To: Design
Subject: Kick-off, miniature electric slide table with 30 mm stroke

Operators of small-part assembly lines want a compact electric slide table that pushes, aligns and presses parts. They run the machines themselves and pay for every repair. Their control cabinets are full, so drive and control must be inside the unit. We plan 1,500 a year.

**Work**
- 30 mm stroke, 50 mm/s, 200 N push held as long as the process needs. The push is taken at the front tool face or at the table's top face.
- 8 kg carried on top when horizontal, 2 kg when upright. The load must stay put with the power off.
- Positions repeat within 0.02 mm.

**Room and mounting**
- Retracted, with the cable leaving forwards: within 140 x 70 x 55 mm, cable excluded. Mass up to 0.8 kg without cable.
- Machine plate: four M4 on 36 mm across by 30 mm along the stroke, and two 3 mm dowels 36 mm apart midway between them.
- Tool face: four M4, 30 mm wide by 20 mm high, and two 3 mm dowels 30 mm apart at mid-height.
- Top: six M4 in two rows 36 mm apart, 20 mm pitch.

**Supply and surroundings**
- 24 V DC, 36 W rated. RS485, two inputs and two outputs.
- When a guard opens, the machine's safety relay must remove the push whatever the software does, and the position must not be lost.
- Indoor, IP40.
- The cable leaves forwards on most stations, rearwards or upwards on others.

**Repair**
- Fitters replace a damaged cable or failed electronics at the line with hand tools. Other repairs may come back to us.

We have a general machine shop with assembly and test benches, and regular suppliers of castings, mouldings, sheet metal, profiles, surface treatment, electronics, motors and motion components.

---

**One push, two heights**

The 200 N push can meet its reaction at the tool face or on top of the table. I put the screw axis 15 mm above the mounting face and the middle of the tool pattern at 16.5 mm, so a front tool pushes almost in line with the screw. The top face is at 49 mm. A push there makes a pitching moment of 200 N x 34 mm = 6.8 N m, which the guide must carry. The 8 kg payload, centred on the top pattern, adds 78 N x 13 mm = 1.0 N m at the retracted stop, where it sits behind the middle of the guide.

**Screw and motor in the same length**

The usual layout turns the screw and puts the motor behind it. Nut, travel, thrust bearings, motor and rear bearing then stand in a row: 17 + 32 + 10 + 20 + 5 = 84 mm. If instead the nut turns and the screw retracts into a hollow rotor, the same group takes 62 mm. The finished unit is 127 mm long this way. The row would make it 149 mm, over the 140 mm limit.

So a frameless motor sits around the screw. Its stator, 25 mm across and 16 mm long, is bonded into the body. Its magnet ring is bonded to a steel sleeve that carries the ball nut. The magnet runs 0.3 mm inside the stator.

**One millimetre a turn**

With a 1 mm lead and 90% efficiency, 200 N needs 200 x 0.001 / (2π x 0.9) = 0.035 N m. The motor gives 0.045 N m continuously, or 254 N. Upright, the push plus 2 kg and the table's own weight comes to about 222 N, still inside that. A 2 mm lead would need 0.071 N m, which this motor can't hold. The price of the fine lead is 3,000 rpm at 50 mm/s.

**The rail travels, the carriage stays**

A rail fixed to the body would need 50.5 mm for the carriage plus 32 mm of travel. That is longer than the 65 mm body and would cross the joint to the rear housing. I turn the guide over: the 89 mm rail is screwed under the table, and the carriage lies in the body. It is a wide size 9 guide, with an estimated allowable pitching moment of 9.9 N m, still to be tested. The two moments above add up to 7.8 N m.

Carriage and rail are each clamped to one flank of their seats while they are screwed down. The other flank stands 0.2 mm off. The carriage's screws are reached from below through four wells, and the stator lies between the wells so that a key can pass.

**Where the thrust goes**

A pair of 15 x 24 x 5 angular contact bearings takes the thrust. When the table pushes, the force runs from the ball nut through the sleeve and its locknut into the inner rings, then from the outer rings to a shoulder in the body. A threaded retainer takes the pull. The rear bearing floats on a wave washer, so heat can lengthen the rotor.

The screw must not turn and must not be bent by the guide. Its end has flats in the groove of a stainless adapter, and the adapter slides crosswise in a slot of the front plate. The screw finds its own centre before an M5 bolt clamps it, and the joint is rigid afterwards.

With a tool on top, the front plate hangs from a row of four M4 screws only 3 mm below its upper edge. At 200 N each screw feels 200 x 33.5 / 3 / 4 = 0.56 kN.

**Ends of travel**

Both stops act between parts that don't turn, so the screw can't jam. Retracted, a polyurethane washer meets the retainer, and the axis homes there at 5 mm/s. Extended, two lugs under the table meet two bumpers on the body. A full-speed hit at peak current is estimated at 940 N with 1.7 mm of squeeze, to be tested. The screw and the rail have 2.5 and 2.25 mm in reserve past that stop.

**Holding and stopping without software**

A spring-applied brake of 0.06 N m sits on the sleeve's tail. It holds 0.06 x 2π / 0.001 = 377 N, more than the push and the upright load together.

The safety relay feeds a separate 24 V core. That core is the brake's only supply and alone enables the motor bridge. When it opens, the brake closes and the bridge is off, while controller and encoder stay powered and keep the position. A magnet on the rotor's end faces the encoder board.

**Boards and cable**

The encoder and drive boards stand on spacers behind the brake and plug into each other. The motor bridge passes its heat through a pad to the rear cover. No wire moves with the table.

The cable ends in a 27 mm square box on the side. Its four screws form a square, so the box can be turned. Under it a small connector board carries two sockets and reaches the drive board through a window.

**Making 1,500 a year**

Body, rear housing and table have constant sections, so they are extruded in 6063-T6, milled and anodised. A 21.5 mm shoulder separates the body's bearing seat from its stator seat, so they are bored from opposite ends. For the second the body stands on a pilot in the first, which keeps them in line.

Front plate, covers, cable box and bearing carrier are milled from 6061-T6 bar. The sleeve is turned in C45, and its seats are ground in one holding. Retainer and locknut are free-cutting steel. The cable's strain relief is TPU, moulded over the jacket. Guide, ball screw, motor parts, bearings and brake are bought.

**Assembly and repair**

Carriage and stator go into the body first. The rotor enters from the front and is held by the retainer. Rear bearing, carrier, brake, encoder and drive board follow from behind, then housing and cover on four long tie screws. The table slides on from the rear, and then the front plate and screw are joined. Connector board, cable and box close the side.

To change a cable, a fitter removes four M2 screws and two plugs. To reach the drive board, he also takes off the connector board, the tie screws, the cover and the housing. A new encoder board needs its angle calibrated again.

**Check against the brief**

Three changes needed before release are not in the model yet: it lacks the means to delay the brake, a force limit for work on top and a gentler far stop.

- Stroke 30 mm, 50 mm/s: met, with 1 mm of overtravel at each end. The speed takes 3,000 rpm, for which the motor is rated.
- 200 N held: met on torque (254 N). Motor temperature in long holds is to be tested.
- Push on top with 8 kg: 7.8 N m against an estimated 9.9 N m, to be tested.
- 2 kg upright, power off: the closed brake holds 377 N. How far the load sinks before it closes is to be tested.
- Repeatability 0.02 mm: to be tested.
- Size: met, 127 x 61 x 49 mm within 140 x 70 x 55 mm.
- Mass: about 0.7 kg calculated, to be weighed.
- Mounting, tool and top patterns: met. The M4 threads are on 36 x 30 mm, on 30 x 20 mm, and in two rows of three 36 mm apart at 20 mm pitch. The 3 mm dowels are 36 and 30 mm apart.
- 24 V: met, motor and brake are 24 V types. 36 W: to be measured. The push itself is 200 N x 0.05 m/s = 10 W, and the brake takes 2.4 W.
- RS485, two inputs, two outputs: provided, on eight cores of the cable.
- Safety stop: the circuit cuts the motor and keeps the position, to be tested. Removing the push is missed where a part is already squeezed, because the closed brake holds that force. Before release the brake must be made to close, whatever the software does, only after the part has pushed the screw back. The delay has to be worked out and tested, because meanwhile an upright load sinks a little and a moving table coasts on.
- IP40: to be tested. A felt ring closes the gap round the screw.
- Cable directions: met, by quarter turns of the box on its 23 mm screw square. Downwards works only where the machine plate leaves room.
- Repair at the line: met for the cable. The boards come out with hand tools, but calibrating the encoder angle there is to be tested.

Weak spots, of which the second and third stay open:
- The tool's overhang from the carriage grows from 46 to 76 mm over the stroke.
- The drive's 400 N peak belongs at the tool face. On top it would make 13.6 N m, beyond the estimated 9.9 N m, so the drive must get a force limit for that use.
- A full-speed hit on the far stop tilts the guide with 940 N x 20.5 mm = 19 N m, beyond the estimated 9.9 N m. The bumpers must sit nearer the screw's height, or the motor current be limited near the end, until the sum comes out below that. Then it needs a crash test. It also pulls at the front plate joint, which carries the load when upright. Two M4 screws would feel about 5.2 kN each, and the joint might open. The four feel 940 x 33.5 / 3 / 4 = 2.6 kN each, less than the roughly 4 kN to which an M4 of class 8.8 is tightened.
- The encoder is absolute only within one turn, so the axis homes after a full loss of power.
- Screw and bearings are changed at our works.

design.py (build123d, millimetres) builds the pieces and their assembly, and ends with product, the parts list, where each made piece names the folder of its shop programs. Its other words: bodies: what moves as one, the first standing still; joins: how the copies of a body hold; joints: a tree, each at 0 in the pose drawn; stops: copies that meet at the end of a range; couples: gears, screws, belts and cables; cables: drawn only; order: each copy with the way it comes from, and how far; show: about six seconds of the product at work; stands: false if it is held, hung or bolted down; mounted: what a wall, door or bench holds; in_place: wound, tied or threaded where it sits; carries: the load of its use; yearly: how many are made in a year; spec: the ratings, loads, sizes and flows of such a product; drives: what moves each axis; tools: tool points with their payload; unit: two parts of one bought reducer or screw. Part 1 of 2:

FILE: design.py
"""Wide-guide miniature electric slide table: 30 mm stroke, 1 mm lead, holding brake, built-in drive."""
import math

from build123d import *


# ---- Axis. x = 0 is the tool face of the retracted table, z = 0 the mounting face.
STROKE, OVERTRAVEL, LEAD = 30, 1, 1
RESERVE = 2.5  # free travel of the screw's tail past the far stop, for the squeeze of the buffers
AXIS_Z = 15
WIDTH, EDGE, FOOT_EDGE = 46, 2, 0.5
BREAK, LEAD_IN, BLEND = 0.3, 0.4, 0.5
PITCH = {2: 0.4, 2.5: 0.45, 3: 0.5, 4: 0.7, 5: 0.8}
CLEAR = {2: 2.3, 2.5: 2.8, 3: 3.4, 4: 4.3, 5: 5.5}
DRILL_POINT = 140
SLIP, BOND, PRESS, SQUEEZE = 0.03, 0.04, 0.01, 0.04  # on diameter: a pilot's play, a bonded gap, a press in metal and in plastic
CAP_GRIP, RUBBER_GRIP = 0.15, 0.4  # on diameter: the oversize of a bolt cap and of rubber

# ---- Body and rear housing
NOSE_X, BODY_L, HOUSING_L, BODY_H = -14, 65, 48, 32
SEAM_X = NOSE_X - BODY_L
REAR_X = SEAM_X - HOUSING_L
MID_Z = BODY_H / 2
BAND_H, BAND_DEPTH = 12, 0.5
CHANNEL_W, CHANNEL_DEPTH = 40, 1
CHANNEL_L = 10
SEAT_Z, SEAT_L, SEAT_R = 30, 60, 2.2  # seat of the carriage, closed at the rear by a land that covers the seam
SEAT_PLAY = 0.2  # carriage and rail are clamped to the +y flank of their seats while their screws are tightened; the other flank stands off
HOUSING_Z = 0.3  # the housing stays clear of the mounting face
SEAM_PIN_D, SEAM_PIN_L, SEAM_PIN_Y, SEAM_PIN_Z = 2, 6, 21, 6  # dowels between body and housing
FOOT_X, FOOT_Y, FOOT_PITCH, FOOT_THREAD = -44, 18, 30, 5  # mounting threads and dowel seats
DOWEL_D, DOWEL_DEPTH, DOWEL_SLOT = 3, 3.2, 4
WELL_D, WELL_Z, WELL_CAP_D, WELL_CAP_T = 6.2, 27.5, 6.5, 1.2  # wells for the carriage's screws, with a seat for each cap
LEAD_SLOT_Y, LEAD_SLOT_Z, LEAD_SLOT_H, LEAD_SLOT_L, LEAD_SLOT_R = 18, 19.3, 8.6, 14, 2.2  # way of the motor leads
ROOM_W, ROOM_H, ROOM_R = 38, 28, 3.5  # inside of the rear housing
ROOM_PLAY = 0.4
RECESS_W, RECESS_H, COVER_T, COVER_PLAY = 42, 29.6, 4, 0.2  # the cover is let into the housing
RECESS_STEP, RECESS_STEP_Z, RECESS_SLOPE = 1.7, 9.7, 30  # two steps clear the box's screws, and let the cover in one way only
TIE_Y, TIE_Z, TIE_L, TIE_THREAD, TIE_SINK_D, TIE_SINK = 16, 11, 50, 5.5, 4.8, 2.5
TIES = [(sy * TIE_Y, MID_Z + sz * TIE_Z) for sy in (-1, 1) for sz in (-1, 1)]
WINDOW_X, WINDOW_L, WINDOW_H, WINDOW_R = -0.75, 12.5, 12, 2.2  # under the connector board, from the middle of the cable box

# ---- Table, cap and front plate
PLATE_T, TABLE_L, CAP_T = 10, 93, 3
TABLE_Z, TOP_Z = 33, 49
TABLE_REAR_X = -PLATE_T - TABLE_L
STRIP_W, STRIP_DEPTH = 14.5, 0.5
STRIP_Z = TOP_Z - STRIP_DEPTH
CAP_FLANK = 0.8  # the notch in the cap has sloping flanks
CAP_INSET, CAP_EDGE = 0.3, 0.4
CAP_POCKET_W, CAP_POCKET, CAP_POCKET_R = 32, 1.8, 2.2  # takes the rail's end and, past the far stop, the ball return
SKIRT_T, ROOF_Z, RIB_W, RIB_H = 2, 42, 2, 1  # underside of the table
LOAD_X, LOAD_Y, LOAD_PITCH = -58, 18, 20
LOAD_HOLES = [(LOAD_X + i * LOAD_PITCH, s * LOAD_Y) for i in (-1, 0, 1) for s in (-1, 1)]
END_Z = 45.5
CORNERS, CORNER_THREAD = (-19.5, -11.5, 11.5, 19.5), 8.5  # two screws in each notch of the front plate
PIN_Y, PIN_L, PIN_IN_TABLE, PIN_IN_PLATE = 5, 8, 5, 3.5  # dowels between table and front plate
CAP_SCREW_Y, CAP_THREAD, CAP_SINK_D = 14, 6, 5.7
PLATE_Z, PLATE_EDGE = 1.5, 1.5
NOTCH_Y, NOTCH_Z, NOTCH_R, NOTCH_DEPTH, NOTCH_EDGE = 6.5, 41, 4, 5, 1
TOOL_Y, TOOL_Z, TOOL_PITCH, TOOL_THREAD = 15, 16.5, 20, 6
TOOL_HOLES = [(sy * TOOL_Y, TOOL_Z + sz * TOOL_PITCH / 2) for sy in (-1, 1) for sz in (-1, 1)]
BOLT_RECESS_D, BOLT_RECESS, BOLT_TURN = 13, 5, 39
KEY_W, KEY_L, KEY_DEPTH, KEY_R = 9.1, 15, 2.5, 1.6  # slot for the rod adapter

# ---- Far stop: two lugs under the table meet two buffers on lugs of the body, so nothing that turns is touched.
# Met at 50 mm/s and peak current, the buffers give 1.7 mm under 940 N
TABLE_LUG_L, TABLE_LUG_R = 6, 1.6
LUG_Y, LUG_W, LUG_L, LUG_Z = 15.5, 4.5, 10, 38
STOP_D, STOP_L, STOP_STEM_D, STOP_STEM, STOP_R = 5, 4, 2.5, 4, 1
STOP_Y, STOP_Z = LUG_Y + LUG_W / 2, LUG_Z - STOP_D / 2
LUG_X = TABLE_REAR_X + TABLE_LUG_L + STROKE + OVERTRAVEL + STOP_L

# ---- Wide miniature guide, size 9 (MGW9H)
RAIL_W, RAIL_H, RAIL_L, RAIL_X, RAIL_PITCH = 18, 6, 89, -60, 30
RAIL_SINK_D, RAIL_SINK = 6, 4.5
RAIL_HOLES = [RAIL_X + i * RAIL_PITCH for i in (-1, 0, 1)]
CARRIAGE_X, CARRIAGE_W, CARRIAGE_H, CARRIAGE_L, RETURN_L = -46, 30, 9, 38.5, 6
CARRIAGE_HOLES = [(sx * 12, sy * 11.5) for sx in (-1, 1) for sy in (-1, 1)]
CARRIAGE_THREAD = 3  # the screws take 2.5 of it, in hardened steel, and stay off its floor
BALL_D, BALL_Y, BALL_Z = 1.6, 9.2, 38

# ---- Bearings: bore, outside, width, outside of the inner ring
THRUST_BEARING, TAIL_BEARING = (15, 24, 5, 17.9), (8, 16, 5, 10.6)
BEARING_X, TAIL_BEARING_X = -20, -77
SHOULDER_X, SHOULDER_D = BEARING_X - 2 * THRUST_BEARING[2], 21.5
WAVE_D, WAVE_BORE, WAVE_T = 15.7, 13.5, 1
RETAINER_D, RETAINER_PITCH, RETAINER_THREAD, RETAINER_TAPPED, RETAINER_CORED = 26, 1, 3.5, 5, 6.6
RETAINER_L, RETAINER_NOSE_D, RETAINER_WALL, RETAINER_HOLE = NOSE_X - BEARING_X, 23.6, 2, 8.4
WIPER_D, WIPER_T, WIPER_AT, WIPER_BOSS_D = 9.6, 1.5, 3.7, 11.4  # groove of the felt wiper, behind the reach of the screw's thick end
SPANNER_D, SPANNER_R, SPANNER_DEPTH = 2.5, 9.5, 1
LOCKNUT_D, LOCKNUT_L, LOCKNUT_FLATS, LOCKNUT_NOSE, LOCKNUT_PITCH = 20.2, 3.5, 18, 0.5, 0.5

# ---- Frameless motor
STATOR_D, STATOR_BORE, STATOR_L, STATOR_SLOTS = 25, 15.6, 16, 9
STATOR_X = CARRIAGE_X + STATOR_L / 2  # between the wells, so that a key reaches the carriage's screws with the motor in place
WINDING_D, WINDING_BORE, WINDING_OUT = 23, 16.4, 2.2
WINDING_ROOM_D, WINDING_ROOM_X = 24, STATOR_X + 3
MAGNET_D, MAGNET_BORE = 15, 12

# ---- Ball screw 6 x 1
SCREW_D, SCREW_END_D, SCREW_FLATS, SCREW_FLATS_L, SCREW_X, SCREW_END_L, SCREW_TAPPED = 6, 8, 7, 2.2, -9, 7, 5.8
NUT_D, NUT_L, NUT_X, NUT_NOSE_D, NUT_NOSE_PITCH, NUT_NOSE_L = 12, 12, -20.5, 10, 1, 5
TAIL_THREAD, TAIL_THREAD_L = 4, 2.5  # a thin nut on it keeps the screw in its ball nut while the front plate is off
SCREW_SHOULDER_X = NUT_X - NUT_L - NUT_NOSE_L - STROKE - OVERTRAVEL - RESERVE
BUFFER_D, BUFFER_T = 14, 2
ADAPTER_W, ADAPTER_H, GROOVE_W, ADAPTER_HOLE = 14, 9, 7.1, 5.3
ADAPTER_X = KEY_DEPTH - PLATE_T
ADAPTER_L = ADAPTER_X - (NOSE_X + OVERTRAVEL + BUFFER_T)

# ---- Rotor sleeve: diameter and rear end of each step
SLEEVE_X = BEARING_X + LOCKNUT_L
HUB_X, TAIL_X, TAIL_D, TAIL_FLAT = -94, -102.2, 5, 2
SLEEVE_STEPS = [(THRUST_BEARING[0] + PRESS / 2, SHOULDER_X), (17.5, -34), (14, STATOR_X), (MAGNET_BORE, STATOR_X - STATOR_L), (11.6, -76.5),
                (10, TAIL_BEARING_X), (TAIL_BEARING[0] + PRESS / 2, TAIL_BEARING_X - TAIL_BEARING[2]), (6, HUB_X), (TAIL_D - SLIP, TAIL_X)]
RUNOUT_D, RUNOUT_W, RUNOUT_AT = 14.2, 1, 3.6
HOLLOW_D, HOLLOW_X, NOSE_TAPPED = NUT_NOSE_D - NUT_NOSE_PITCH, -75.5, 7
VENT_D, VENT_X = 1.5, -73  # the hollow breathes here, not through the ball nut

# ---- Bearing carrier, brake and encoder
CARRIER_T, SPIGOT_L, BOSS_H, SHAFT_HOLE = 4, 3, 2, 9
CARRIER_SCREWS, CARRIER_THREAD = [(-TIE_Y, MID_Z + 5.5), (TIE_Y, MID_Z - 5.5)], 5
LEAD_Y, LEAD_HOLE_W, LEAD_GAP, LEAD_SLEEVE_T = 15.7, 3.6, 2.5, 0.6
BRAKE_D, BRAKE_L, FIELD_L, BRAKE_PLATE_T, BRAKE_PCD, BRAKE_THREAD = 24, 14, 8.5, 1.5, 20, 4.2
DISC_D, DISC_GAP, HUB_D, HUB_FLATS, HUB_PLAY = 15.5, 0.1, 8.4, 6.8, 0.06
BRAKE_X = SEAM_X - CARRIER_T - BOSS_H
BRAKE_HOLES = [(BRAKE_PCD / 2 * math.cos(math.radians(a)), BRAKE_PCD / 2 * math.sin(math.radians(a))) for a in (90, 210, 330)]
HOLDER_X, HOLDER_D, HOLDER_L, HOLDER_BORE_L, SET_SCREW_AT = BRAKE_X - BRAKE_L, 10, 7, 3.5, 1.8
SENSE_D, SENSE_T = 6, 2.5

# ---- Boards and their connectors
BOARD_T, BOARD_H, BOARD_HOLE, BOARD_R = 1.6, 27, 2.2, 1
ENCODER_W, DRIVE_W, DRIVE_NOTCH_R = 26.4, 37, 2
POST_FLATS, LONG_POST, SHORT_POST, LONG_STUD, SHORT_STUD, POST_TAPPED = 3.5, 25, 8, 3, 4, 4.5
POSTS = [(sy * 10.5, sz * 10.8) for sy in (-1, 1) for sz in (-1, 1)]
ENCODER_X = SEAM_X - CARRIER_T - LONG_POST - BOARD_T
DRIVE_X = ENCODER_X - SHORT_POST - BOARD_T
BRIDGE_AT, BRIDGE_SIZE, PAD_T, HEAT_BOSS = (7, LEAD_SLOT_Z - MID_Z), (7, 5, 1), 1.5, (9, 7)
HEAT_BOSS_H = DRIVE_X - BRIDGE_SIZE[2] - PAD_T - (REAR_X + COVER_T)
# Width, thickness and depth of a socket, and how far its plug stands out.
MOTOR_PLUG, BRAKE_PLUG, SUPPLY_PLUG, SIGNAL_PLUG = (10, 3.8, 6, 2.1), (4.25, 3.2, 4.2, 1.5), (7.5, 3.8, 6, 2.1), (12, 2.9, 4.25, 2)
SOCKET_WALL, SOCKET_FLOOR, BRAKE_PLUG_Z = 0.4, 1, 10
# Two-row headers of 1.27 pitch join the boards.
PIN_PITCH, PIN_W, PIN_HOLE, PIN_OUT, HEADER_W, HEADER_H, STRIP_SOCKET_W, STRIP_SOCKET_H = 1.27, 0.4, 0.5, 3, 3.4, 3.4, 3.1, 4.4
ENCODER_ROWS, ENCODER_HEADER_AT = 3, (2, 10.2)
LINK_ROWS, LINK_MOUTH_Y = 8, -18.6

# ---- Cable box, strain relief and cable
BOX, BOX_H, BOX_R, BOX_X, BOX_Z = 27, 15, 1, -113, 15.5
BOX_PITCH, BOX_NOTCH_R, BOX_NOTCH_DEPTH = 23, 2.2, 2.5
BOX_SCREWS = [(sx * BOX_PITCH / 2, sy * BOX_PITCH / 2) for sx in (-1, 1) for sy in (-1, 1)]
BOX_WALL, BOX_CORNER, BOX_ROOM_R = 2, 5, 2.5
# The connector board lies in a seat on the housing, and floats on its screws until its header has found the socket
LINK_W, LINK_T, LINK_R, LINK_SEAT, LINK_HOLE, LINK_PLAY = 18.6, 1.2, 2.2, 0.6, 2.6, 0.6
LINK_SCREWS = [(6.6, s * 6.6) for s in (-1, 1)]
LINK_TOP, LINK_HEADER_X = LINK_T - LINK_SEAT, DRIVE_X + BOARD_T + STRIP_SOCKET_W / 2 - BOX_X
SUPPLY_X, SIGNAL_X = 3.7, -3.5  # the cable's two sockets, near the middle, so that it can leave in any direction
LIGHT_D = 2.5
LIGHT_HEAD_D, LIGHT_HEAD, LIGHT_L = 3.5, 1, 11  # the light pipe reaches down to the board
RELIEF_L, RELIEF_D, RELIEF_TIP_D, RELIEF_TIP_R = 16, 12.5, 11, 0.8
SLOT_FIRST, SLOT_PITCH, SLOT_W, SLOTS, SLOT_BRIDGE = 2, 2.7, 1.3, 5, 1.7
SLOT_ROOT_D = 8.3
NECK_W, NECK_H, EAR_W, EAR_H, EAR_T = 8.5, 10.7, 11, 9.5, 2  # the relief's root in the box
CABLE_D, CABLE_H, CABLE_OUT, CABLE_IN = 6.5, 6.5, 66.5, 4

BELOW, ABOVE = (Align.CENTER, Align.CENTER, Align.MAX), (Align.CENTER, Align.CENTER, Align.MIN)


# ---------------------------------------------------------------- features
# Pieces on the axis are drawn with their section in XY and z pointing forward.

def mirrored(half, other=None):
    """A closed outline from its right half; other is the left half, drawn on the right, if it differs."""
    return half + [(-x, y) for x, y in reversed(other or half)]


def outline(points):
    with BuildSketch() as sketch:
        with BuildLine():
            Polyline(*points, close=True)
        make_face()
    return sketch.sketch


def turned(points):
    """A half section of (diameter, z) points, ready to be revolved about z."""
    return Plane.XZ * outline([(d / 2, z) for d, z in points])


def point_length(d):
    return d / 2 / math.tan(math.radians(DRILL_POINT / 2))


def drilled_depth(size, thread):
    return thread + 3 * PITCH[size]


def bore(d, depth, pointed=False):
    """A hole from the origin toward -z."""
    with BuildPart() as tool:
        revolve(turned([(0, 0), (d, 0), (d, -depth), (0, -depth - pointed * point_length(d))]), Axis.Z)
    return tool.part


def tapped(size, thread, drilled=None):
    """A blind thread with the end of its core hole."""
    core, drilled = size - PITCH[size], drilled or drilled_depth(size, thread)
    with BuildPart() as tool:
        revolve(turned([(0, 0), (size, 0), (size, -thread), (core, -thread), (core, -drilled), (0, -drilled - point_length(core))]), Axis.Z)
    return tool.part


def holes(tool, outward, places):
    """Cuts the tool at each place, into the face that looks outward."""
    with Locations(*[Location(Plane(origin=place, z_dir=outward)) for place in places]):
        add(tool, mode=Mode.SUBTRACT)


def flats(across, z0, z1, turn=0):
    """Two spanner flats, to the left and right of the z axis."""
    with Locations(Location((0, 0, (z0 + z1) / 2), (0, 0, turn))):
        with Locations((across, 0), (-across, 0)):
            Box(across, 2 * across, abs(z1 - z0), mode=Mode.SUBTRACT)


def body_half(bottom=0):
    side, band = WIDTH / 2, WIDTH / 2 - BAND_DEPTH
    return [(side - FOOT_EDGE + bottom, bottom), (side, FOOT_EDGE), (side, MID_Z - BAND_H / 2), (band, MID_Z - BAND_H / 2), (band, MID_Z + BAND_H / 2),
            (side, MID_Z + BAND_H / 2), (side, BODY_H - EDGE), (side - EDGE, BODY_H)]


def lug_half():
    return [(LUG_Y + LUG_W, BODY_H), (LUG_Y + LUG_W, LUG_Z), (LUG_Y, LUG_Z), (LUG_Y, BODY_H)]


def recess_outline(play=0):
    """The cover's recess, about the middle of the housing."""
    side, top, slope = (RECESS_W - play) / 2, (RECESS_H - play) / 2, RECESS_STEP / math.tan(math.radians(RECESS_SLOPE))
    upper = [(side, top), (RECESS_STEP - side, top), (RECESS_STEP - side, RECESS_STEP_Z), (-side, RECESS_STEP_Z - slope)]
    return upper + [(x, -y) for x, y in reversed(upper)]


def table_half(skim=0, seat=0, play=0):
    side, rib = WIDTH / 2, RAIL_W / 2
    return [(rib + play - seat, ROOF_Z - seat), (rib + play - seat, ROOF_Z - RIB_H), (rib + RIB_W, ROOF_Z - RIB_H), (rib + RIB_W, ROOF_Z), (LUG_Y, ROOF_Z),
            (LUG_Y, TABLE_Z), (side, TABLE_Z), (side, TOP_Z - EDGE), (side - EDGE - skim, TOP_Z + skim), (STRIP_W / 2, TOP_Z + skim), (STRIP_W / 2, STRIP_Z)]


def cap_outline():
    side = WIDTH / 2 - CAP_INSET
    return mirrored([(side, TABLE_Z), (side, TOP_Z - EDGE), (side - EDGE, TOP_Z), (STRIP_W / 2 + CAP_FLANK / 2, TOP_Z), (STRIP_W / 2 - CAP_FLANK / 2, STRIP_Z)])


def plate_outline():
    side = WIDTH / 2
    return mirrored([(side - PLATE_EDGE, PLATE_Z), (side, PLATE_Z + PLATE_EDGE), (side, STRIP_Z - PLATE_EDGE), (side - PLATE_EDGE, STRIP_Z)])


def plate_face():
    """The outline of the tool face, with its two notches."""
    side = WIDTH / 2
    return mirrored([(side - PLATE_EDGE, PLATE_Z), (side, PLATE_Z + PLATE_EDGE), (side, NOTCH_Z - NOTCH_EDGE), (side - NOTCH_EDGE, NOTCH_Z),
                     (NOTCH_Y, NOTCH_Z), (NOTCH_Y, STRIP_Z - NOTCH_EDGE), (NOTCH_Y - NOTCH_EDGE, STRIP_Z)])


def box_room():
    """The octagonal room of the cable box; the corners stay solid for its screws."""
    far = BOX / 2 - BOX_WALL
    near = far - BOX_CORNER
    return [(far, -near), (far, near), (near, far), (-near, far), (-far, near), (-far, -near), (-near, -far), (near, -far)]


# ---------------------------------------------------------------- fixed pieces

def make_body():
    with BuildPart() as body:
        extrude(outline(mirrored(body_half())), BODY_L, dir=(0, 0, -1))
        chamfer(body.faces().sort_by(Axis.Z)[-1].edges(), BREAK)
        with BuildSketch(Plane.XZ.offset(-BODY_H)):
            RectangleRounded(CHANNEL_W, 2 * CHANNEL_L, SEAT_R)
        extrude(amount=CHANNEL_DEPTH, mode=Mode.SUBTRACT)
        with BuildSketch(Plane.XZ.offset(-BODY_H)):
            with Locations((-SEAT_PLAY / 2, 0)):
                RectangleRounded(CARRIAGE_W + SEAT_PLAY, 2 * SEAT_L, SEAT_R)
        extrude(amount=BODY_H - SEAT_Z, mode=Mode.SUBTRACT)
        with Locations(*[(s * STOP_Y, BODY_H, LUG_X - NOSE_X) for s in (-1, 1)]):
            Box(LUG_W, LUG_Z - BODY_H, LUG_L, align=(Align.CENTER, Align.MIN, Align.MIN))
        holes(bore(STOP_STEM_D, STOP_STEM + 1, pointed=True), (0, 0, -1), [(s * STOP_Y, STOP_Z, LUG_X - NOSE_X) for s in (-1, 1)])
        # Retainer thread, thrust bearing seat, shoulder and stator seat
        core, seat_d = RETAINER_D - RETAINER_PITCH, THRUST_BEARING[1]
        with Locations((0, AXIS_Z)):
            add(Solid.revolve(turned([
                (0, 0), (RETAINER_D, 0), (RETAINER_D, -RETAINER_TAPPED), (core, -RETAINER_TAPPED), (core, -RETAINER_CORED), (seat_d + 2 * BREAK, -RETAINER_CORED),
                (seat_d, -RETAINER_CORED - BREAK), (seat_d, SHOULDER_X - NOSE_X), (SHOULDER_D, SHOULDER_X - NOSE_X), (SHOULDER_D, WINDING_ROOM_X - NOSE_X),
                (WINDING_ROOM_D, WINDING_ROOM_X - NOSE_X), (WINDING_ROOM_D, STATOR_X - NOSE_X), (STATOR_D, STATOR_X - NOSE_X), (STATOR_D, LEAD_IN - BODY_L),
                (STATOR_D + 2 * LEAD_IN, -BODY_L), (0, -BODY_L)]).face(), 360, Axis.Z), mode=Mode.SUBTRACT)
        with BuildSketch(Plane.XY.offset(-BODY_L)):
            with Locations((LEAD_SLOT_Y / 2, LEAD_SLOT_Z)):
                RectangleRounded(LEAD_SLOT_Y, LEAD_SLOT_H, LEAD_SLOT_R)
        extrude(amount=LEAD_SLOT_L, mode=Mode.SUBTRACT)
        holes(tapped(2.5, TIE_THREAD), (0, 0, -1), [(y, z, -BODY_L) for y, z in TIES])
        holes(tapped(2.5, CARRIER_THREAD), (0, 0, -1), [(y, z, -BODY_L) for y, z in CARRIER_SCREWS])
        holes(bore(SEAM_PIN_D, SEAM_PIN_L / 2 + 1, pointed=True), (0, 0, -1), [(s * SEAM_PIN_Y, SEAM_PIN_Z, -BODY_L) for s in (-1, 1)])
        wells = [(y, 0, CARRIAGE_X + x - NOSE_X) for x, y in CARRIAGE_HOLES]
        holes(bore(WELL_D, WELL_Z), (0, -1, 0), wells)
        holes(bore(WELL_CAP_D, WELL_CAP_T + BREAK), (0, -1, 0), wells)
        holes(bore(CLEAR[3], BODY_H), (0, -1, 0), wells)
        # Machine interface: four M4 on 36 x 30, a 3 H7 dowel hole and its slot
        foot = FOOT_X - NOSE_X
        holes(tapped(4, FOOT_THREAD), (0, -1, 0), [(sy * FOOT_Y, 0, foot + sx * FOOT_PITCH / 2) for sx in (-1, 1) for sy in (-1, 1)])
        holes(bore(DOWEL_D, DOWEL_DEPTH), (0, -1, 0), [(-FOOT_Y, 0, foot)])
        with BuildSketch(Plane.XZ):
            with Locations((FOOT_Y, foot)):
                SlotOverall(DOWEL_SLOT, DOWEL_D)
        extrude(amount=-DOWEL_DEPTH, mode=Mode.SUBTRACT)
    return body.part


def make_rear_housing():
    with BuildPart() as housing:
        extrude(outline(mirrored(body_half(HOUSING_Z))), HOUSING_L, dir=(0, 0, -1))
        with BuildSketch():
            with Locations((0, MID_Z)):
                RectangleRounded(ROOM_W, ROOM_H, ROOM_R)
        extrude(amount=-HOUSING_L, mode=Mode.SUBTRACT)
        chamfer(housing.faces().sort_by(Axis.Z)[-1].inner_wires()[0].edges(), BREAK)
        holes(bore(SEAM_PIN_D + SLIP, SEAM_PIN_L / 2 + 1, pointed=True), (0, 0, 1), [(s * SEAM_PIN_Y, SEAM_PIN_Z, 0) for s in (-1, 1)])
        with BuildSketch(Plane.XY.offset(-HOUSING_L)) as recess:
            with Locations((0, MID_Z)):
                add(outline(recess_outline()))
            fillet(recess.vertices(), ROOM_R)
        extrude(amount=COVER_T, mode=Mode.SUBTRACT)
        # Seat, window and threads of the connector board
        wall, middle = (WIDTH - ROOM_W) / 2, BOX_X - SEAM_X
        with BuildSketch(Plane.YZ.offset(-WIDTH / 2)):
            with Locations((BOX_Z, middle)):
                RectangleRounded(LINK_W + LINK_PLAY, LINK_W + LINK_PLAY, LINK_R)
        extrude(amount=LINK_SEAT, mode=Mode.SUBTRACT)
        with BuildSketch(Plane.YZ.offset(-WIDTH / 2)):
            with Locations((BOX_Z, middle + WINDOW_X)):
                RectangleRounded(WINDOW_H, WINDOW_L, WINDOW_R)
        extrude(amount=wall, mode=Mode.SUBTRACT)
        # A square pattern takes the cable box in any of four directions.
        holes(bore(2, wall + ROOM_R), (-1, 0, 0), [(-WIDTH / 2, BOX_Z + z, middle + x) for x, z in BOX_SCREWS + LINK_SCREWS])
    return housing.part


def make_rear_cover():
    with BuildPart() as cover:
        with BuildSketch() as plan:
            add(outline(recess_outline(COVER_PLAY)))
            fillet(plan.vertices(), ROOM_R)
        extrude(amount=COVER_T)
        chamfer(cover.faces().sort_by(Axis.Z)[0].edges(), COVER_PLAY)
        with BuildSketch(Plane.XY.offset(COVER_T)):
            with Locations(BRIDGE_AT):
                RectangleRounded(*HEAT_BOSS, BOARD_R)
        extrude(amount=HEAT_BOSS_H)
        ties = [(y, z - MID_Z, 0) for y, z in TIES]
        holes(bore(CLEAR[2.5], COVER_T), (0, 0, -1), ties)
        holes(bore(TIE_SINK_D, TIE_SINK), (0, 0, -1), ties)
    return cover.part


def make_bearing_carrier():
    with BuildPart() as carrier:
        rise, boss = MID_Z - AXIS_Z, -CARRIER_T - BOSS_H
        with BuildSketch():
            with Locations((0, rise)):
                RectangleRounded(ROOM_W - ROOM_PLAY, ROOM_H - ROOM_PLAY, ROOM_R)
        extrude(amount=-CARRIER_T)
        spigot, seat = STATOR_D - SLIP, TAIL_BEARING[1]
        revolve(turned([(0, SPIGOT_L), (spigot - 2 * BREAK, SPIGOT_L), (spigot, SPIGOT_L - BREAK), (spigot, -1), (BRAKE_D, -1), (BRAKE_D, boss), (0, boss)]), Axis.Z)
        revolve(turned([(0, SPIGOT_L), (seat + 2 * BREAK, SPIGOT_L), (seat, SPIGOT_L - BREAK), (seat, -CARRIER_T), (SHAFT_HOLE, -CARRIER_T),
                        (SHAFT_HOLE, boss), (0, boss)]), Axis.Z, mode=Mode.SUBTRACT)
        holes(bore(CLEAR[2.5], CARRIER_T), (0, 0, 1), [(y, z - AXIS_Z, 0) for y, z in TIES + CARRIER_SCREWS])
        holes(bore(2, CARRIER_T), (0, 0, 1), [(y, z + rise, 0) for y, z in POSTS])
        holes(tapped(2, BRAKE_THREAD), (0, 0, -1), [(y, z, boss) for y, z in BRAKE_HOLES])
        with BuildSketch():
            with Locations((LEAD_Y, LEAD_SLOT_Z - AXIS_Z)):
                SlotOverall(LEAD_SLOT_H, LEAD_HOLE_W, rotation=90)
                # The leads are laid in through this gap, with their plug on.
                Rectangle(ROOM_W / 2 - LEAD_Y, LEAD_GAP, align=(Align.MIN, Align.CENTER))
        extrude(amount=-CARRIER_T, mode=Mode.SUBTRACT)
    return carrier.part


def make_retainer():
    with BuildPart() as retainer:
        revolve(turned([(RETAINER_HOLE + 2 * BREAK, 0), (RETAINER_D - 2 * LEAD_IN, 0), (RETAINER_D, -LEAD_IN), (RETAINER_D, 0.5 - RETAINER_THREAD), (RETAINER_D - 1, -RETAINER_THREAD),
                        (RETAINER_NOSE_D, -RETAINER_THREAD), (RETAINER_NOSE_D, -RETAINER_L), (SHOULDER_D, -RETAINER_L), (SHOULDER_D, -RETAINER_WALL),
                        (WIPER_BOSS_D, -RETAINER_WALL), (WIPER_BOSS_D, -RETAINER_L), (RETAINER_HOLE, -RETAINER_L), (RETAINER_HOLE, -BREAK)]), Axis.Z)
        with Locations((0, 0, -WIPER_AT)):
            Cylinder(WIPER_D / 2, WIPER_T, align=BELOW, mode=Mode.SUBTRACT)
        with PolarLocations(SPANNER_R, 4, 45):
            add(bore(SPANNER_D, SPANNER_DEPTH), mode=Mode.SUBTRACT)
    return retainer.part


def make_cable_box():
    with BuildPart() as box:
        with BuildSketch():
            RectangleRounded(BOX, BOX, BOX_R)
        extrude(amount=BOX_H - BOX_NOTCH_DEPTH)
        with BuildSketch(Plane.XY.offset(BOX_H - BOX_NOTCH_DEPTH)) as lid:
            Rectangle(BOX, BOX)
            with Locations(*[(x + math.copysign(BOX_NOTCH_R, x), y + math.copysign(BOX_NOTCH_R, y)) for x, y in BOX_SCREWS]):
                RectangleRounded(4 * BOX_NOTCH_R, 4 * BOX_NOTCH_R, BOX_NOTCH_R, mode=Mode.SUBTRACT)
            fillet([v for v in lid.vertices() if math.isclose(max(abs(v.X), abs(v.Y)), BOX / 2)], BOX_R)
        extrude(amount=BOX_NOTCH_DEPTH)
        chamfer(box.faces().sort_by(Axis.Z)[-1].edges(), BREAK)
        # Room for the plugs and cores, and the slot that holds the strain relief
        with BuildSketch() as room:
            add(outline(box_room()))
            fillet(room.vertices(), BOX_ROOM_R)
        extrude(amount=BOX_H - BOX_WALL, mode=Mode.SUBTRACT)
        with Locations((BOX / 2 - BOX_WALL, 0)):
            Box(2 * BOX_WALL, NECK_W, NECK_H, align=ABOVE, mode=Mode.SUBTRACT)
        holes(bore(CLEAR[2], BOX_H), (0, 0, 1), [(x, y, BOX_H) for x, y in BOX_SCREWS])
        holes(bore(LIGHT_D, BOX_WALL), (0, 0, 1), [(0, 0, BOX_H)])
    return box.part


def make_strain_relief():
    """Drawn along z from the box's face; -y points to the housing."""
    with BuildPart() as relief:
        cone = turned([(0, 0), (RELIEF_D, 0), (RELIEF_D, SLOT_FIRST), (RELIEF_TIP_D, RELIEF_L), (0, RELIEF_L)])
        slots = [SLOT_FIRST + i * SLOT_PITCH for i in range(SLOTS)]
        with BuildSketch(Plane.XZ) as section:
            add(Plane.XZ.to_local_coords(cone))
            with Locations(*[(SLOT_ROOT_D / 2, z) for z in slots]):
                Rectangle(RELIEF_D, SLOT_W, align=(Align.MIN, Align.MIN), mode=Mode.SUBTRACT)
            rims = section.vertices().filter_by(lambda v: v.X > SLOT_ROOT_D / 2 + 1 and v.Y > 1).sort_by(Axis.Y)
            fillet(rims[:-1], BREAK)
            fillet(rims[-1], RELIEF_TIP_R)
        revolve(axis=Axis.Z)
        # Each slot is bridged twice, a quarter turn on from the last.
        for i, z in enumerate(slots):
            with Locations(Location((0, 0, z - BREAK), (0, 0, 90 * (i % 2)))):
                bridge = Box(2 * RELIEF_D, SLOT_BRIDGE, SLOT_W + 2 * BREAK, align=ABOVE, mode=Mode.PRIVATE)
            add(bridge & Solid.revolve(cone.face(), 360, Axis.Z))
        with Locations((0, -CABLE_H, 0)):
            Box(NECK_W, NECK_H, BOX_WALL + EAR_T, align=(Align.CENTER, Align.MIN, Align.MAX))
        with Locations((0, -CABLE_H, -BOX_WALL)):
            Box(EAR_W, EAR_H, EAR_T, align=(Align.CENTER, Align.MIN, Align.MAX))
        Cylinder(CABLE_D / 2, 3 * RELIEF_L, mode=Mode.SUBTRACT)
    return relief.part


# ---------------------------------------------------------------- the table

def make_table():
    """One black anodised piece; the two lands are skimmed bright."""
    with BuildPart() as table:
        extrude(outline(mirrored(table_half(), table_half(play=SEAT_PLAY))), TABLE_L, dir=(0, 0, -1))
        # The skirts are thinned as far as the two stop lugs
        with BuildSketch(Plane.XZ.offset(-TABLE_Z)):
            RectangleRounded(WIDTH - 2 * SKIRT_T, 2 * (TABLE_L - TABLE_LUG_L), TABLE_LUG_R)
            Rectangle(2 * LUG_Y, 2 * TABLE_L, mode=Mode.SUBTRACT)
        extrude(amount=TABLE_Z - ROOF_Z, mode=Mode.SUBTRACT)
        holes(bore(4, TOP_Z - ROOF_Z), (0, 1, 0), [(y, TOP_Z, x + PLATE_T) for x, y in LOAD_HOLES])
        holes(bore(3, STRIP_Z - ROOF_Z), (0, 1, 0), [(0, STRIP_Z, x + PLATE_T) for x in RAIL_HOLES])
        holes(tapped(4, CORNER_THREAD), (0, 0, 1), [(y, END_Z, 0) for y in CORNERS])
        holes(bore(DOWEL_D - PRESS, PIN_IN_TABLE + 1, pointed=True), (0, 0, 1), [(s * PIN_Y, END_Z, 0) for s in (-1, 1)])
        holes(tapped(2.5, CAP_THREAD), (0, 0, -1), [(s * CAP_SCREW_Y, END_Z, -TABLE_L) for s in (-1, 1)])
    return table.part


def make_table_cap():
    with BuildPart() as cap:
        extrude(outline(cap_outline()), CAP_T, dir=(0, 0, 1))
        chamfer(cap.faces().sort_by(Axis.Z)[0].edges(), CAP_EDGE)
        with BuildSketch(Plane.XY.offset(CAP_T)):
            with Locations((0, TABLE_Z)):
                RectangleRounded(CAP_POCKET_W, 2 * (ROOF_Z + BREAK - TABLE_Z), CAP_POCKET_R)
        extrude(amount=-CAP_POCKET, mode=Mode.SUBTRACT)
        with Locations(*[Location((s * CAP_SCREW_Y, END_Z, 0), (180, 0, 0)) for s in (-1, 1)]):
            CounterSinkHole(CLEAR[2.5] / 2, CAP_SINK_D / 2, CAP_T, 90)
    return cap.part


def make_front_plate():
    with BuildPart() as plate:
        with BuildSketch(Plane.XY.offset(-PLATE_T)):
            add(outline(plate_outline()))
        extrude(amount=PLATE_T - NOTCH_DEPTH, dir=(0, 0, 1))
        with BuildSketch() as face:
            add(outline(plate_face()))
            fillet([v for v in face.vertices() if math.isclose(abs(v.X), NOTCH_Y) and math.isclose(v.Y, NOTCH_Z)], NOTCH_R)
        extrude(amount=NOTCH_DEPTH, dir=(0, 0, -1))
        holes(bore(BOLT_RECESS_D, BOLT_RECESS), (0, 0, 1), [(0, AXIS_Z, 0)])
        fillet(plate.faces().sort_by(Axis.Z)[-1].edges(), BLEND)
        holes(bore(CLEAR[5], PLATE_T), (0, 0, 1), [(0, AXIS_Z, 0)])
        holes(bore(CLEAR[4], PLATE_T), (0, 0, 1), [(y, END_Z, 0) for y in CORNERS])
        # Tool interface: a 3 H7 dowel hole and its slot, and four M4 on 30 x 20.
        holes(bore(DOWEL_D, DOWEL_DEPTH), (0, 0, 1), [(-TOOL_Y, TOOL_Z, 0)])
        with BuildSketch():
            with Locations((TOOL_Y, TOOL_Z)):
                SlotOverall(DOWEL_SLOT, DOWEL_D)
        extrude(amount=-DOWEL_DEPTH, mode=Mode.SUBTRACT)
        mouths = plate.faces().sort_by(Axis.Z)[-1].inner_wires().sort_by(SortBy.LENGTH)[:2]
        chamfer(mouths.edges(), LEAD_IN)
        holes(tapped(4, TOOL_THREAD), (0, 0, 1), [(y, z, 0) for y, z in TOOL_HOLES])
        with BuildSketch(Plane.XY.offset(-PLATE_T)):
            with Locations((0, AXIS_Z)):
                RectangleRounded(KEY_L, KEY_W, KEY_R)
        extrude(amount=KEY_DEPTH, mode=Mode.SUBTRACT)
        holes(bore(DOWEL_D + SLIP, PIN_IN_PLATE + 1, pointed=True), (0, 0, -1), [(s * PIN_Y, END_Z, -PLATE_T) for s in (-1, 1)])
    return plate.part


def make_rod_adapter():
    """It slides in the plate's slot, and its groove lies crosswise: the screw can centre itself before it is clamped, but can't turn."""
    with BuildPart() as adapter:
        with BuildSketch():
            RectangleRounded(ADAPTER_W, ADAPTER_H, KEY_R)
        extrude(amount=-ADAPTER_L)
        Hole(ADAPTER_HOLE / 2)
        with Locations((0, 0, SCREW_X - ADAPTER_X)):
            Box(GROOVE_W, ADAPTER_H, ADAPTER_L, align=BELOW, mode=Mode.SUBTRACT)
    return adapter.part


# ---------------------------------------------------------------- the rotor

def sleeve_outside():
    """The sleeve's steps as (diameter, z), with a lead-in on each seat."""
    major, seat = THRUST_BEARING[0], SLEEVE_STEPS[0][0]
    points = [(major - 2 * LEAD_IN, 0), (major, -LEAD_IN), (major, -RUNOUT_AT), (RUNOUT_D, -RUNOUT_AT), (RUNOUT_D, -RUNOUT_AT - RUNOUT_W), (seat, -RUNOUT_AT - RUNOUT_W)]
    for (d, x), (following, _) in zip(SLEEVE_STEPS, SLEEVE_STEPS[1:] + [(0, 0)]):
        z, edge = x - SLEEVE_X, min(BREAK, (d - following) / 2)
        points += [(d, z)] if edge < 0 else [(d, z + edge), (d - 2 * edge, z)]
        if not math.isclose(points[-1][0], following):
            points.append((following, z))
    return points


def make_rotor_sleeve():
    with BuildPart() as sleeve:
        floor, hollow = NUT_X - NUT_L - SLEEVE_X, HOLLOW_X - SLEEVE_X
        inside = [(0, hollow - point_length(HOLLOW_D)), (HOLLOW_D, hollow), (HOLLOW_D, floor - NOSE_TAPPED), (NUT_NOSE_D, floor - NOSE_TAPPED),
                  (NUT_NOSE_D, floor), (NUT_D, floor), (NUT_D, -BREAK), (NUT_D + 2 * BREAK, 0)]
        revolve(turned(sleeve_outside() + inside), Axis.Z)
        # The flat drives the brake's hub and seats the set screw.
        with Locations((0, TAIL_FLAT, HUB_X - SLEEVE_X)):
            Box(TAIL_D, TAIL_D, HUB_X - TAIL_X, align=(Align.CENTER, Align.MIN, Align.MAX), mode=Mode.SUBTRACT)
        with Locations((0, 0, VENT_X - SLEEVE_X)):
            Cylinder(VENT_D / 2, 2 * NUT_D, rotation=(90, 0, 0), mode=Mode.SUBTRACT)
    return sleeve.part


def make_locknut():
    with BuildPart() as locknut:
        thread, nose = THRUST_BEARING[0], SLEEVE_STEPS[1][0]
        revolve(turned([(thread, 0), (LOCKNUT_D - 2 * BREAK, 0), (LOCKNUT_D, -BREAK), (LOCKNUT_D, LOCKNUT_NOSE - LOCKNUT_L), (nose, LOCKNUT_NOSE - LOCKNUT_L),
                        (nose, -LOCKNUT_L), (thread, -LOCKNUT_L)]), Axis.Z)
        with BuildSketch():
            RegularPolygon(LOCKNUT_FLATS / 2, 6, major_radius=False)
        extrude(amount=-LOCKNUT_L, mode=Mode.INTERSECT)
    return locknut.part


def make_magnet_holder():
    with BuildPart() as holder:
        Cylinder(HOLDER_D / 2, HOLDER_L, align=BELOW)
        holes(bore(TAIL_D, HOLDER_BORE_L), (0, 0, 1), [(0, 0, 0)])
        holes(bore(SENSE_D + BOND, SENSE_T), (0, 0, -1), [(0, 0, -HOLDER_L)])
        ends = holder.faces().filter_by(Axis.Z).sort_by(Axis.Z)
        chamfer(ends[0].edges() + ends[-1].edges(), BREAK)
        holes(bore(2, HOLDER_D / 2), (0, 1, 0), [(0, HOLDER_D / 2, -SET_SCREW_AT)])
    return holder.part


# ---------------------------------------------------------------- boards

def make_encoder_board():
    with BuildPart() as board:
        with BuildSketch():
            RectangleRounded(ENCODER_W, BOARD_H, BOARD_R)
            with Locations(*POSTS):
                Circle(BOARD_HOLE / 2, mode=Mode.SUBTRACT)
        extrude(amount=BOARD_T)
    return board.part


def make_drive_board():
    with BuildPart() as board:
        with BuildSketch():
            Rectangle(DRIVE_W, BOARD_H)
            with Locations(*[(sy * (TIE_Y + DRIVE_NOTCH_R), sz * (TIE_Z + DRIVE_NOTCH_R)) for sy in (-1, 1) for sz in (-1, 1)]):
                RectangleRounded(4 * DRIVE_NOTCH_R, 4 * DRIVE_NOTCH_R, DRIVE_NOTCH_R, mode=Mode.SUBTRACT)
            with Locations(*POSTS):
                Circle(BOARD_HOLE / 2, mode=Mode.SUBTRACT)
        extrude(amount=BOARD_T)
    return board.part


def make_connector_board():
    with BuildPart() as board:
        with BuildSketch():
            RectangleRounded(LINK_W, LINK_W, LINK_R)
            with Locations(*LINK_SCREWS):
                Circle(LINK_HOLE / 2, mode=Mode.SUBTRACT)
        extrude(amount=LINK_T)
    return board.part


# ---------------------------------------------------------------- bought units

def ring(outside, inside, length):
    with BuildPart() as part:
        Cylinder(outside / 2, length, align=ABOVE)
        Hole(inside / 2)
    return part.part


def guide_grooves(d):
    with BuildSketch() as rows:
        with Locations((BALL_Y, BALL_Z), (-BALL_Y, BALL_Z)):
            Circle(d / 2)
    return rows.sketch


def make_rail():
    with BuildPart() as rail:
        with BuildSketch() as section:
            with Locations((0, ROOF_Z - RAIL_H / 2)):
                Rectangle(RAIL_W, RAIL_H)
            chamfer(section.vertices(), BREAK)
            add(guide_grooves(BALL_D + 2 * SLIP), mode=Mode.SUBTRACT)
        extrude(amount=RAIL_L / 2, both=True)
        places = [(0, ROOF_Z - RAIL_H, x - RAIL_X) for x in RAIL_HOLES]
        holes(bore(RAIL_SINK_D, RAIL_SINK), (0, -1, 0), places)
        holes(bore(3.5, RAIL_H), (0, -1, 0), places)
    return rail.part


def carriage_section(inset):
    with BuildSketch() as section:
        with Locations((0, SEAT_Z + (CARRIAGE_H + inset) / 2)):
            Rectangle(CARRIAGE_W - 2 * inset, CARRIAGE_H - inset)
        chamfer(section.vertices(), BREAK)
        with Locations((0, ROOF_Z - RAIL_H / 2)):
            Rectangle(RAIL_W + 2 * BREAK, RAIL_H + 2 * BREAK, mode=Mode.SUBTRACT)
        add(guide_grooves(BALL_D))
    return section.sketch


def make_carriage():
    with BuildPart() as block:
        extrude(carriage_section(0), CARRIAGE_L / 2, both=True)
        holes(bore(3, CARRIAGE_THREAD), (0, -1, 0), [(y, SEAT_Z, x) for x, y in CARRIAGE_HOLES])
    return block.part


def make_ball_return():
    with BuildPart() as cap:
        extrude(carriage_section(BREAK), RETURN_L / 2, both=True)
    return cap.part


def make_ball_screw():
    with BuildPart() as screw:
        shoulder = SCREW_SHOULDER_X - SCREW_X
        tail = shoulder - TAIL_THREAD_L
        # The ball track is drawn as one groove to each lead
        track = [point for i in range(1, int(-shoulder - SCREW_END_L) - 1) for z in [-SCREW_END_L - i * LEAD]
                 for point in ((SCREW_D, z), (SCREW_D - 0.6, z - 0.35), (SCREW_D, z - 0.7))]
        revolve(turned([(0, -SCREW_TAPPED), (5, -SCREW_TAPPED), (5, 0), (SCREW_END_D, 0), (SCREW_END_D, -SCREW_END_L), (SCREW_D, -SCREW_END_L), *track,
                        (SCREW_D, shoulder), (TAIL_THREAD, shoulder), (TAIL_THREAD, tail), (0, tail)]), Axis.Z)
        flats(SCREW_FLATS, 0, -SCREW_FLATS_L)
    return screw.part


def make_ball_nut():
    with BuildPart() as nut:
        body, hole = NUT_D - 0.02, SCREW_D + 0.06
        revolve(turned([(hole, 0), (body, 0), (body, -NUT_L), (NUT_NOSE_D, -NUT_L), (NUT_NOSE_D, -NUT_L - NUT_NOSE_L), (hole, -NUT_L - NUT_NOSE_L)]), Axis.Z)
        Box(NUT_D, 2, 1.5, align=BELOW, mode=Mode.SUBTRACT)
    return nut.part


def stator_slots():
    with BuildSketch() as slots:
        with PolarLocations(9.75, STATOR_SLOTS):
            RectangleRounded(2.9, 3.8, 0.8)
    return slots.sketch


def make_stator_core():
    with BuildPart() as core:
        with BuildSketch():
            Circle((STATOR_D - BOND) / 2)
            Circle(STATOR_BORE / 2, mode=Mode.SUBTRACT)
            add(stator_slots(), mode=Mode.SUBTRACT)
        extrude(amount=-STATOR_L)
    return core.part


def make_stator_winding():
    with BuildPart() as winding:
        with Locations((0, 0, 0), (0, 0, -STATOR_L - WINDING_OUT)):
            add(ring(WINDING_D, WINDING_BORE, WINDING_OUT))
        fillet(winding.edges().filter_by(GeomType.CIRCLE).group_by(Axis.Z)[0] + winding.edges().filter_by(GeomType.CIRCLE).group_by(Axis.Z)[-1], 1)
        extrude(stator_slots(), -STATOR_L)
    return winding.part


def ball_circle(size):
    return (size[0] + size[1]) / 4


def ball_radius(size):
    return (size[1] - size[0]) / 8


def inner_ring(size):
    hole, _, width, inner = size
    with BuildPart() as part:
        add(ring(inner, hole, width))
        with Locations((0, 0, width / 2)):
            Torus(ball_circle(size), ball_radius(size) + 0.01, mode=Mode.SUBTRACT)
    return part.part


def outer_ring(size):
    """With its balls, cage and seals."""
    _, outside, width, inner = size
    land = outside - (outside - inner) / 2
    with BuildPart() as part:
        revolve(turned([(outside, 0), (outside, width), (land, width), (land, width - 0.3), (inner + 0.1, width - 0.3), (inner + 0.1, 0.3), (land, 0.3), (land, 0)]), Axis.Z)
        with Locations((0, 0, width / 2)):
            Torus(ball_circle(size), ball_radius(size))
    return part.part


def make_brake_field():
    """Coil body, armature, three spacers and end plate."""
    with BuildPart() as field:
        with Locations((0, 0, -FIELD_L - BRAKE_PLATE_T)):
            add(ring(BRAKE_D, SHAFT_HOLE, FIELD_L + BRAKE_PLATE_T))
        with Locations((0, 0, -BRAKE_L)):
            add(ring(BRAKE_D, HOLDER_D + 1, BRAKE_PLATE_T))
        with Locations(*[(-y, -z, -BRAKE_L) for y, z in BRAKE_HOLES]):
            Cylinder(1.5, BRAKE_L, align=ABOVE)
        holes(bore(2.2, BRAKE_L), (0, 0, 1), [(y, z, 0) for y, z in BRAKE_HOLES])
        holes(bore(4.4, BRAKE_L), (0, 0, 1), [(y, z, -FIELD_L) for y, z in BRAKE_HOLES])
    return field.part


def hub_section(play=0):
    with BuildSketch() as section:
        Circle((HUB_D + play) / 2)
        Rectangle(HUB_FLATS + play, HUB_FLATS + play, mode=Mode.INTERSECT)
    return section.sketch


def make_brake_hub():
    """Square outside; it is clamped between the sleeve's shoulder and the magnet holder."""
    with BuildPart() as hub:
        extrude(hub_section(), HOLDER_X - HUB_X)
        with BuildSketch():
            Circle(TAIL_D / 2)
            with Locations((0, TAIL_FLAT + SLIP)):
                Rectangle(TAIL_D, TAIL_D, align=(Align.CENTER, Align.MIN), mode=Mode.SUBTRACT)
        extrude(amount=HOLDER_X - HUB_X, mode=Mode.SUBTRACT)
    return hub.part


def make_brake_disc():
    """It floats along the hub, so that both its faces grip."""
    with BuildPart() as disc:
        with BuildSketch():
            Circle(DISC_D / 2)
            add(hub_section(HUB_PLAY), mode=Mode.SUBTRACT)
        extrude(amount=BRAKE_L - FIELD_L - 2 * BRAKE_PLATE_T - 2 * DISC_GAP)
    return disc.part


def make_tail_buffer():
    with BuildPart() as buffer:
        Cylinder(STOP_D / 2, STOP_L, align=ABOVE)
        fillet(buffer.edges().sort_by(Axis.Z)[-1], STOP_R)
        Cylinder((STOP_STEM_D + CAP_GRIP) / 2, STOP_STEM, align=BELOW)
    return buffer.part


def header(rows):
    """Stands on its board at z = 0, with its rows along y."""
    with BuildPart() as part:
        Box(HEADER_W, rows * PIN_PITCH, HEADER_H, align=ABOVE)
        with GridLocations(PIN_PITCH, PIN_PITCH, 2, rows):
            Box(PIN_W, PIN_W, HEADER_H + PIN_OUT, align=ABOVE)
    return part.part


def strip_socket(rows):
    """The mouth is at z = 0 and looks up."""
    with BuildPart() as part:
        Box(STRIP_SOCKET_W, rows * PIN_PITCH + LEAD_IN, STRIP_SOCKET_H, align=BELOW)
        with GridLocations(PIN_PITCH, PIN_PITCH, 2, rows):
            Box(PIN_HOLE, PIN_HOLE, PIN_OUT + LEAD_IN, align=BELOW, mode=Mode.SUBTRACT)
    return part.part


def plug_section(size, tight=0):
    """A corner is left out as the key."""
    width, thick = size[0] - 2 * SOCKET_WALL + tight, size[1] - 2 * SOCKET_WALL + tight
    with BuildSketch() as section:
        Rectangle(width, thick)
        with Locations((width / 2, thick / 2)):
            Rectangle(thick * 0.6, thick * 0.6, mode=Mode.SUBTRACT)
    return section.sketch


def socket(size):
    """The mouth is at z = 0 and looks up."""
    with BuildPart() as part:
        Box(*size[:3], align=BELOW)
        extrude(plug_section(size), SOCKET_FLOOR - size[2], mode=Mode.SUBTRACT)
    return part.part


def plug(size):
    with BuildPart() as part:
        extrude(plug_section(size, SQUEEZE), SOCKET_FLOOR - size[2])
        Box(size[0] - SOCKET_WALL, size[1] - SOCKET_WALL, size[3], align=ABOVE)
    return part.part


def post(length, stud):
    with BuildPart() as part:
        with BuildSketch():
            RegularPolygon(POST_FLATS / 2, 6, major_radius=False)
        extrude(amount=length)
        Cylinder(1, stud, align=BELOW)
        holes(bore(2, POST_TAPPED), (0, 0, 1), [(0, 0, length)])
    return part.part


def slab(x, y, z):
    with BuildPart() as part:
        Box(x, y, z, align=BELOW)
    return part.part

def rod(d, length, edge=0):
    with BuildPart() as part:
        Cylinder(d / 2, length, align=ABOVE)
        if edge:
            chamfer(part.edges().filter_by(GeomType.CIRCLE), edge)
    return part.part


def make_cable():
    with BuildPart() as cable:
        with Locations((0, 0, -CABLE_IN)):
            Cylinder(CABLE_D / 2, CABLE_IN + CABLE_OUT, align=ABOVE)
    return cable.part


def make_lead_sleeve():
    with BuildPart() as sleeve:
        with BuildSketch():
            SlotOverall(LEAD_SLOT_H + RUBBER_GRIP, LEAD_HOLE_W + RUBBER_GRIP, rotation=90)
            SlotOverall(LEAD_SLOT_H - 2 * LEAD_SLEEVE_T, LEAD_HOLE_W - 2 * LEAD_SLEEVE_T, rotation=90, mode=Mode.SUBTRACT)
        extrude(amount=-CARRIER_T - 1)
    return sleeve.part


def make_light_pipe():
    with BuildPart() as pipe:
        Cylinder((LIGHT_D + SQUEEZE) / 2, BOX_WALL, align=ABOVE)
        Cylinder(LIGHT_HEAD_D / 2, LIGHT_HEAD, align=BELOW)
        Cylinder(LIGHT_D / 2, LIGHT_L, align=BELOW)
        chamfer(pipe.edges().filter_by(GeomType.CIRCLE).sort_by(Axis.Z)[0], LEAD_IN)
    return pipe.part


def screw(head, d, length, key, key_top, key_depth):
    """A head of (diameter, z) points on a shank toward -z, with its hexagon socket."""
    with BuildPart() as part:
        revolve(turned([(0, key_top), *head, (d, 0.12 * d - length), (0.76 * d, -length), (0, -length)]), Axis.Z)
        with BuildSketch(Plane.XY.offset(key_top)):
            RegularPolygon(key / 2, 6, major_radius=False)
        extrude(amount=-key_depth, mode=Mode.SUBTRACT)
    return part.part


def cap_screw(d, length):  # ISO 4762
    head, key = {2: (3.8, 1.5), 2.5: (4.5, 2), 3: (5.5, 2.5), 4: (7, 3)}[d]
    return screw([(head - 0.18 * d, d), (head, 0.9 * d), (head, 0), (d, 0)], d, length, key, d, 0.55 * d)


def countersunk_screw(d, length):  # ISO 10642
    return screw([(2.24 * d, 0), (d, -0.62 * d)], d, length, 0.6 * d, 0, 0.44 * d)


def set_screw(d, length):  # ISO 4026
    return screw([(d, 0)], d, length, 0.9, 0, 1.2)


def hexagon(across, high):
    with BuildPart() as part:
        with BuildSketch():
            RegularPolygon(across / 2, 6, major_radius=False)
        extrude(amount=high)
        revolve(turned([(0, high), (across, high), (1.2 * across, high - 0.5), (1.2 * across, 0.5), (across, 0), (0, 0)]), Axis.Z, mode=Mode.INTERSECT)
    return part.part


def hex_bolt(d, length, across, head):  # ISO 4017
    with BuildPart() as bolt:
        add(hexagon(across, head))
        revolve(turned([(0, 0), (d, 0), (d, 0.12 * d - length), (0.76 * d, -length), (0, -length)]), Axis.Z)
    return bolt.part


def thin_nut(d, across):  # ISO 4035
    with BuildPart() as nut:
        add(hexagon(across, d / 2))
        Hole(d / 2)
    return nut.part


# ---------------------------------------------------------------- places

def forward(x, y=0, z=AXIS_Z, turn=0):
    """The piece's z points along +x, its y up."""
    return Location(Plane(origin=(x, y, z), x_dir=(0, 1, 0), z_dir=(1, 0, 0))) * Location((0, 0, 0), (0, 0, turn))


def backward(x, y=0, z=AXIS_Z):
    return Location(Plane(origin=(x, y, z), x_dir=(0, -1, 0), z_dir=(-1, 0, 0)))


def downward(x, y, z):
    return Location((x, y, z), (180, 0, 0))


def in_box(x, y, z):
    """From the cable box's own coordinates."""
    return [BOX_X + x, -WIDTH / 2 - z, BOX_Z + y]


def sideways(x, y, z):
    return Location(in_box(x, y, z), (90, 0, 0))


def mouth(place, out, wide):
    return Location(Plane(origin=place, x_dir=wide, z_dir=out))


DRIVE_FACE_X = DRIVE_X + BOARD_T
MOTOR_MOUTH = (DRIVE_FACE_X + MOTOR_PLUG[2], LEAD_Y, LEAD_SLOT_Z)
BRAKE_MOUTH = (DRIVE_FACE_X + BRAKE_PLUG[2], LEAD_Y, BRAKE_PLUG_Z)

if __name__ == "__main__":
    thrust_inner, thrust_outer, thrust_w = inner_ring(THRUST_BEARING), outer_ring(THRUST_BEARING), THRUST_BEARING[2]
    tail_x = TAIL_BEARING_X - TAIL_BEARING[2]
    motor_at, brake_at = mouth(MOTOR_MOUTH, (1, 0, 0), (0, 0, 1)), mouth(BRAKE_MOUTH, (1, 0, 0), (0, 0, 1))
    supply_at = mouth(in_box(SUPPLY_X, 0, LINK_TOP + SUPPLY_PLUG[2]), (0, -1, 0), (0, 0, 1))
    signal_at = mouth(in_box(SIGNAL_X, 0, LINK_TOP + SIGNAL_PLUG[2]), (0, -1, 0), (0, 0, 1))
    header_y, header_z = ENCODER_HEADER_AT[0], MID_Z + ENCODER_HEADER_AT[1]
    cable_at = mouth(in_box(BOX / 2, 0, CABLE_H), (1, 0, 0), (0, 0, 1))
    bridge_y, bridge_z = BRIDGE_AT[0], MID_Z + BRIDGE_AT[1]
    assembly = Compound(children=[
        forward(NOSE_X, z=0) * make_body(),  # Body-1
        forward(SEAM_X, z=0) * make_rear_housing(),  # Rear housing-1
        *[forward(SEAM_X - SEAM_PIN_L / 2, s * SEAM_PIN_Y, SEAM_PIN_Z) * rod(SEAM_PIN_D, SEAM_PIN_L, 0.2) for s in (-1, 1)],  # Seam dowel
        forward(REAR_X, z=MID_Z) * make_rear_cover(),  # Rear cover-1
        *[backward(REAR_X + TIE_SINK, y, z) * cap_screw(2.5, TIE_L) for y, z in TIES],  # Tie screw
        forward(CARRIAGE_X, z=0) * make_carriage(),  # Carriage-1
        *[forward(CARRIAGE_X + s * (CARRIAGE_L + RETURN_L) / 2, z=0) * make_ball_return() for s in (-1, 1)],  # Ball return
        *[downward(CARRIAGE_X + x, y, WELL_Z) * cap_screw(3, 5) for x, y in CARRIAGE_HOLES],  # Carriage screw
        *[Location((CARRIAGE_X + x, y, BREAK)) * rod(WELL_CAP_D + CAP_GRIP, WELL_CAP_T) for x, y in CARRIAGE_HOLES],  # Well cap
        *[backward(LUG_X, s * STOP_Y, STOP_Z) * make_tail_buffer() for s in (-1, 1)],  # Tail buffer
        forward(STATOR_X) * make_stator_core(),  # Stator core-1
        forward(STATOR_X) * make_stator_winding(),  # Stator winding-1
        *[forward(SHOULDER_X + i * thrust_w) * thrust_outer for i in (0, 1)],  # Thrust bearing outer ring
        *[forward(SHOULDER_X + i * thrust_w) * thrust_inner for i in (0, 1)],  # Thrust bearing inner ring
        forward(NOSE_X) * make_retainer(),  # Retainer-1
        forward(NOSE_X - WIPER_AT - WIPER_T) * ring(WIPER_D + RUBBER_GRIP, SCREW_D - RUBBER_GRIP, WIPER_T),  # Wiper-1
        forward(SLEEVE_X) * make_rotor_sleeve(),  # Rotor sleeve-1
        forward(SLEEVE_X) * make_locknut(),  # Locknut-1
        forward(STATOR_X - STATOR_L) * ring(MAGNET_D, MAGNET_BORE + BOND, STATOR_L),  # Rotor magnet-1
        forward(NUT_X) * make_ball_nut(),  # Ball nut-1
        forward(SCREW_X) * make_ball_screw(),  # Ball screw-1
        backward(SCREW_SHOULDER_X) * thin_nut(TAIL_THREAD, 7),  # Tail nut-1
        forward(tail_x) * inner_ring(TAIL_BEARING),  # Tail bearing inner ring-1
        forward(tail_x) * outer_ring(TAIL_BEARING),  # Tail bearing outer ring-1
        forward(tail_x - WAVE_T) * ring(WAVE_D, WAVE_BORE, WAVE_T),  # Wave washer-1
        forward(SEAM_X) * make_bearing_carrier(),  # Bearing carrier-1
        forward(SEAM_X + 0.5, LEAD_Y, LEAD_SLOT_Z) * make_lead_sleeve(),  # Lead sleeve-1
        *[backward(SEAM_X - CARRIER_T, y, z) * cap_screw(2.5, 8) for y, z in CARRIER_SCREWS],  # Carrier screw
        forward(BRAKE_X) * make_brake_field(),  # Brake field-1
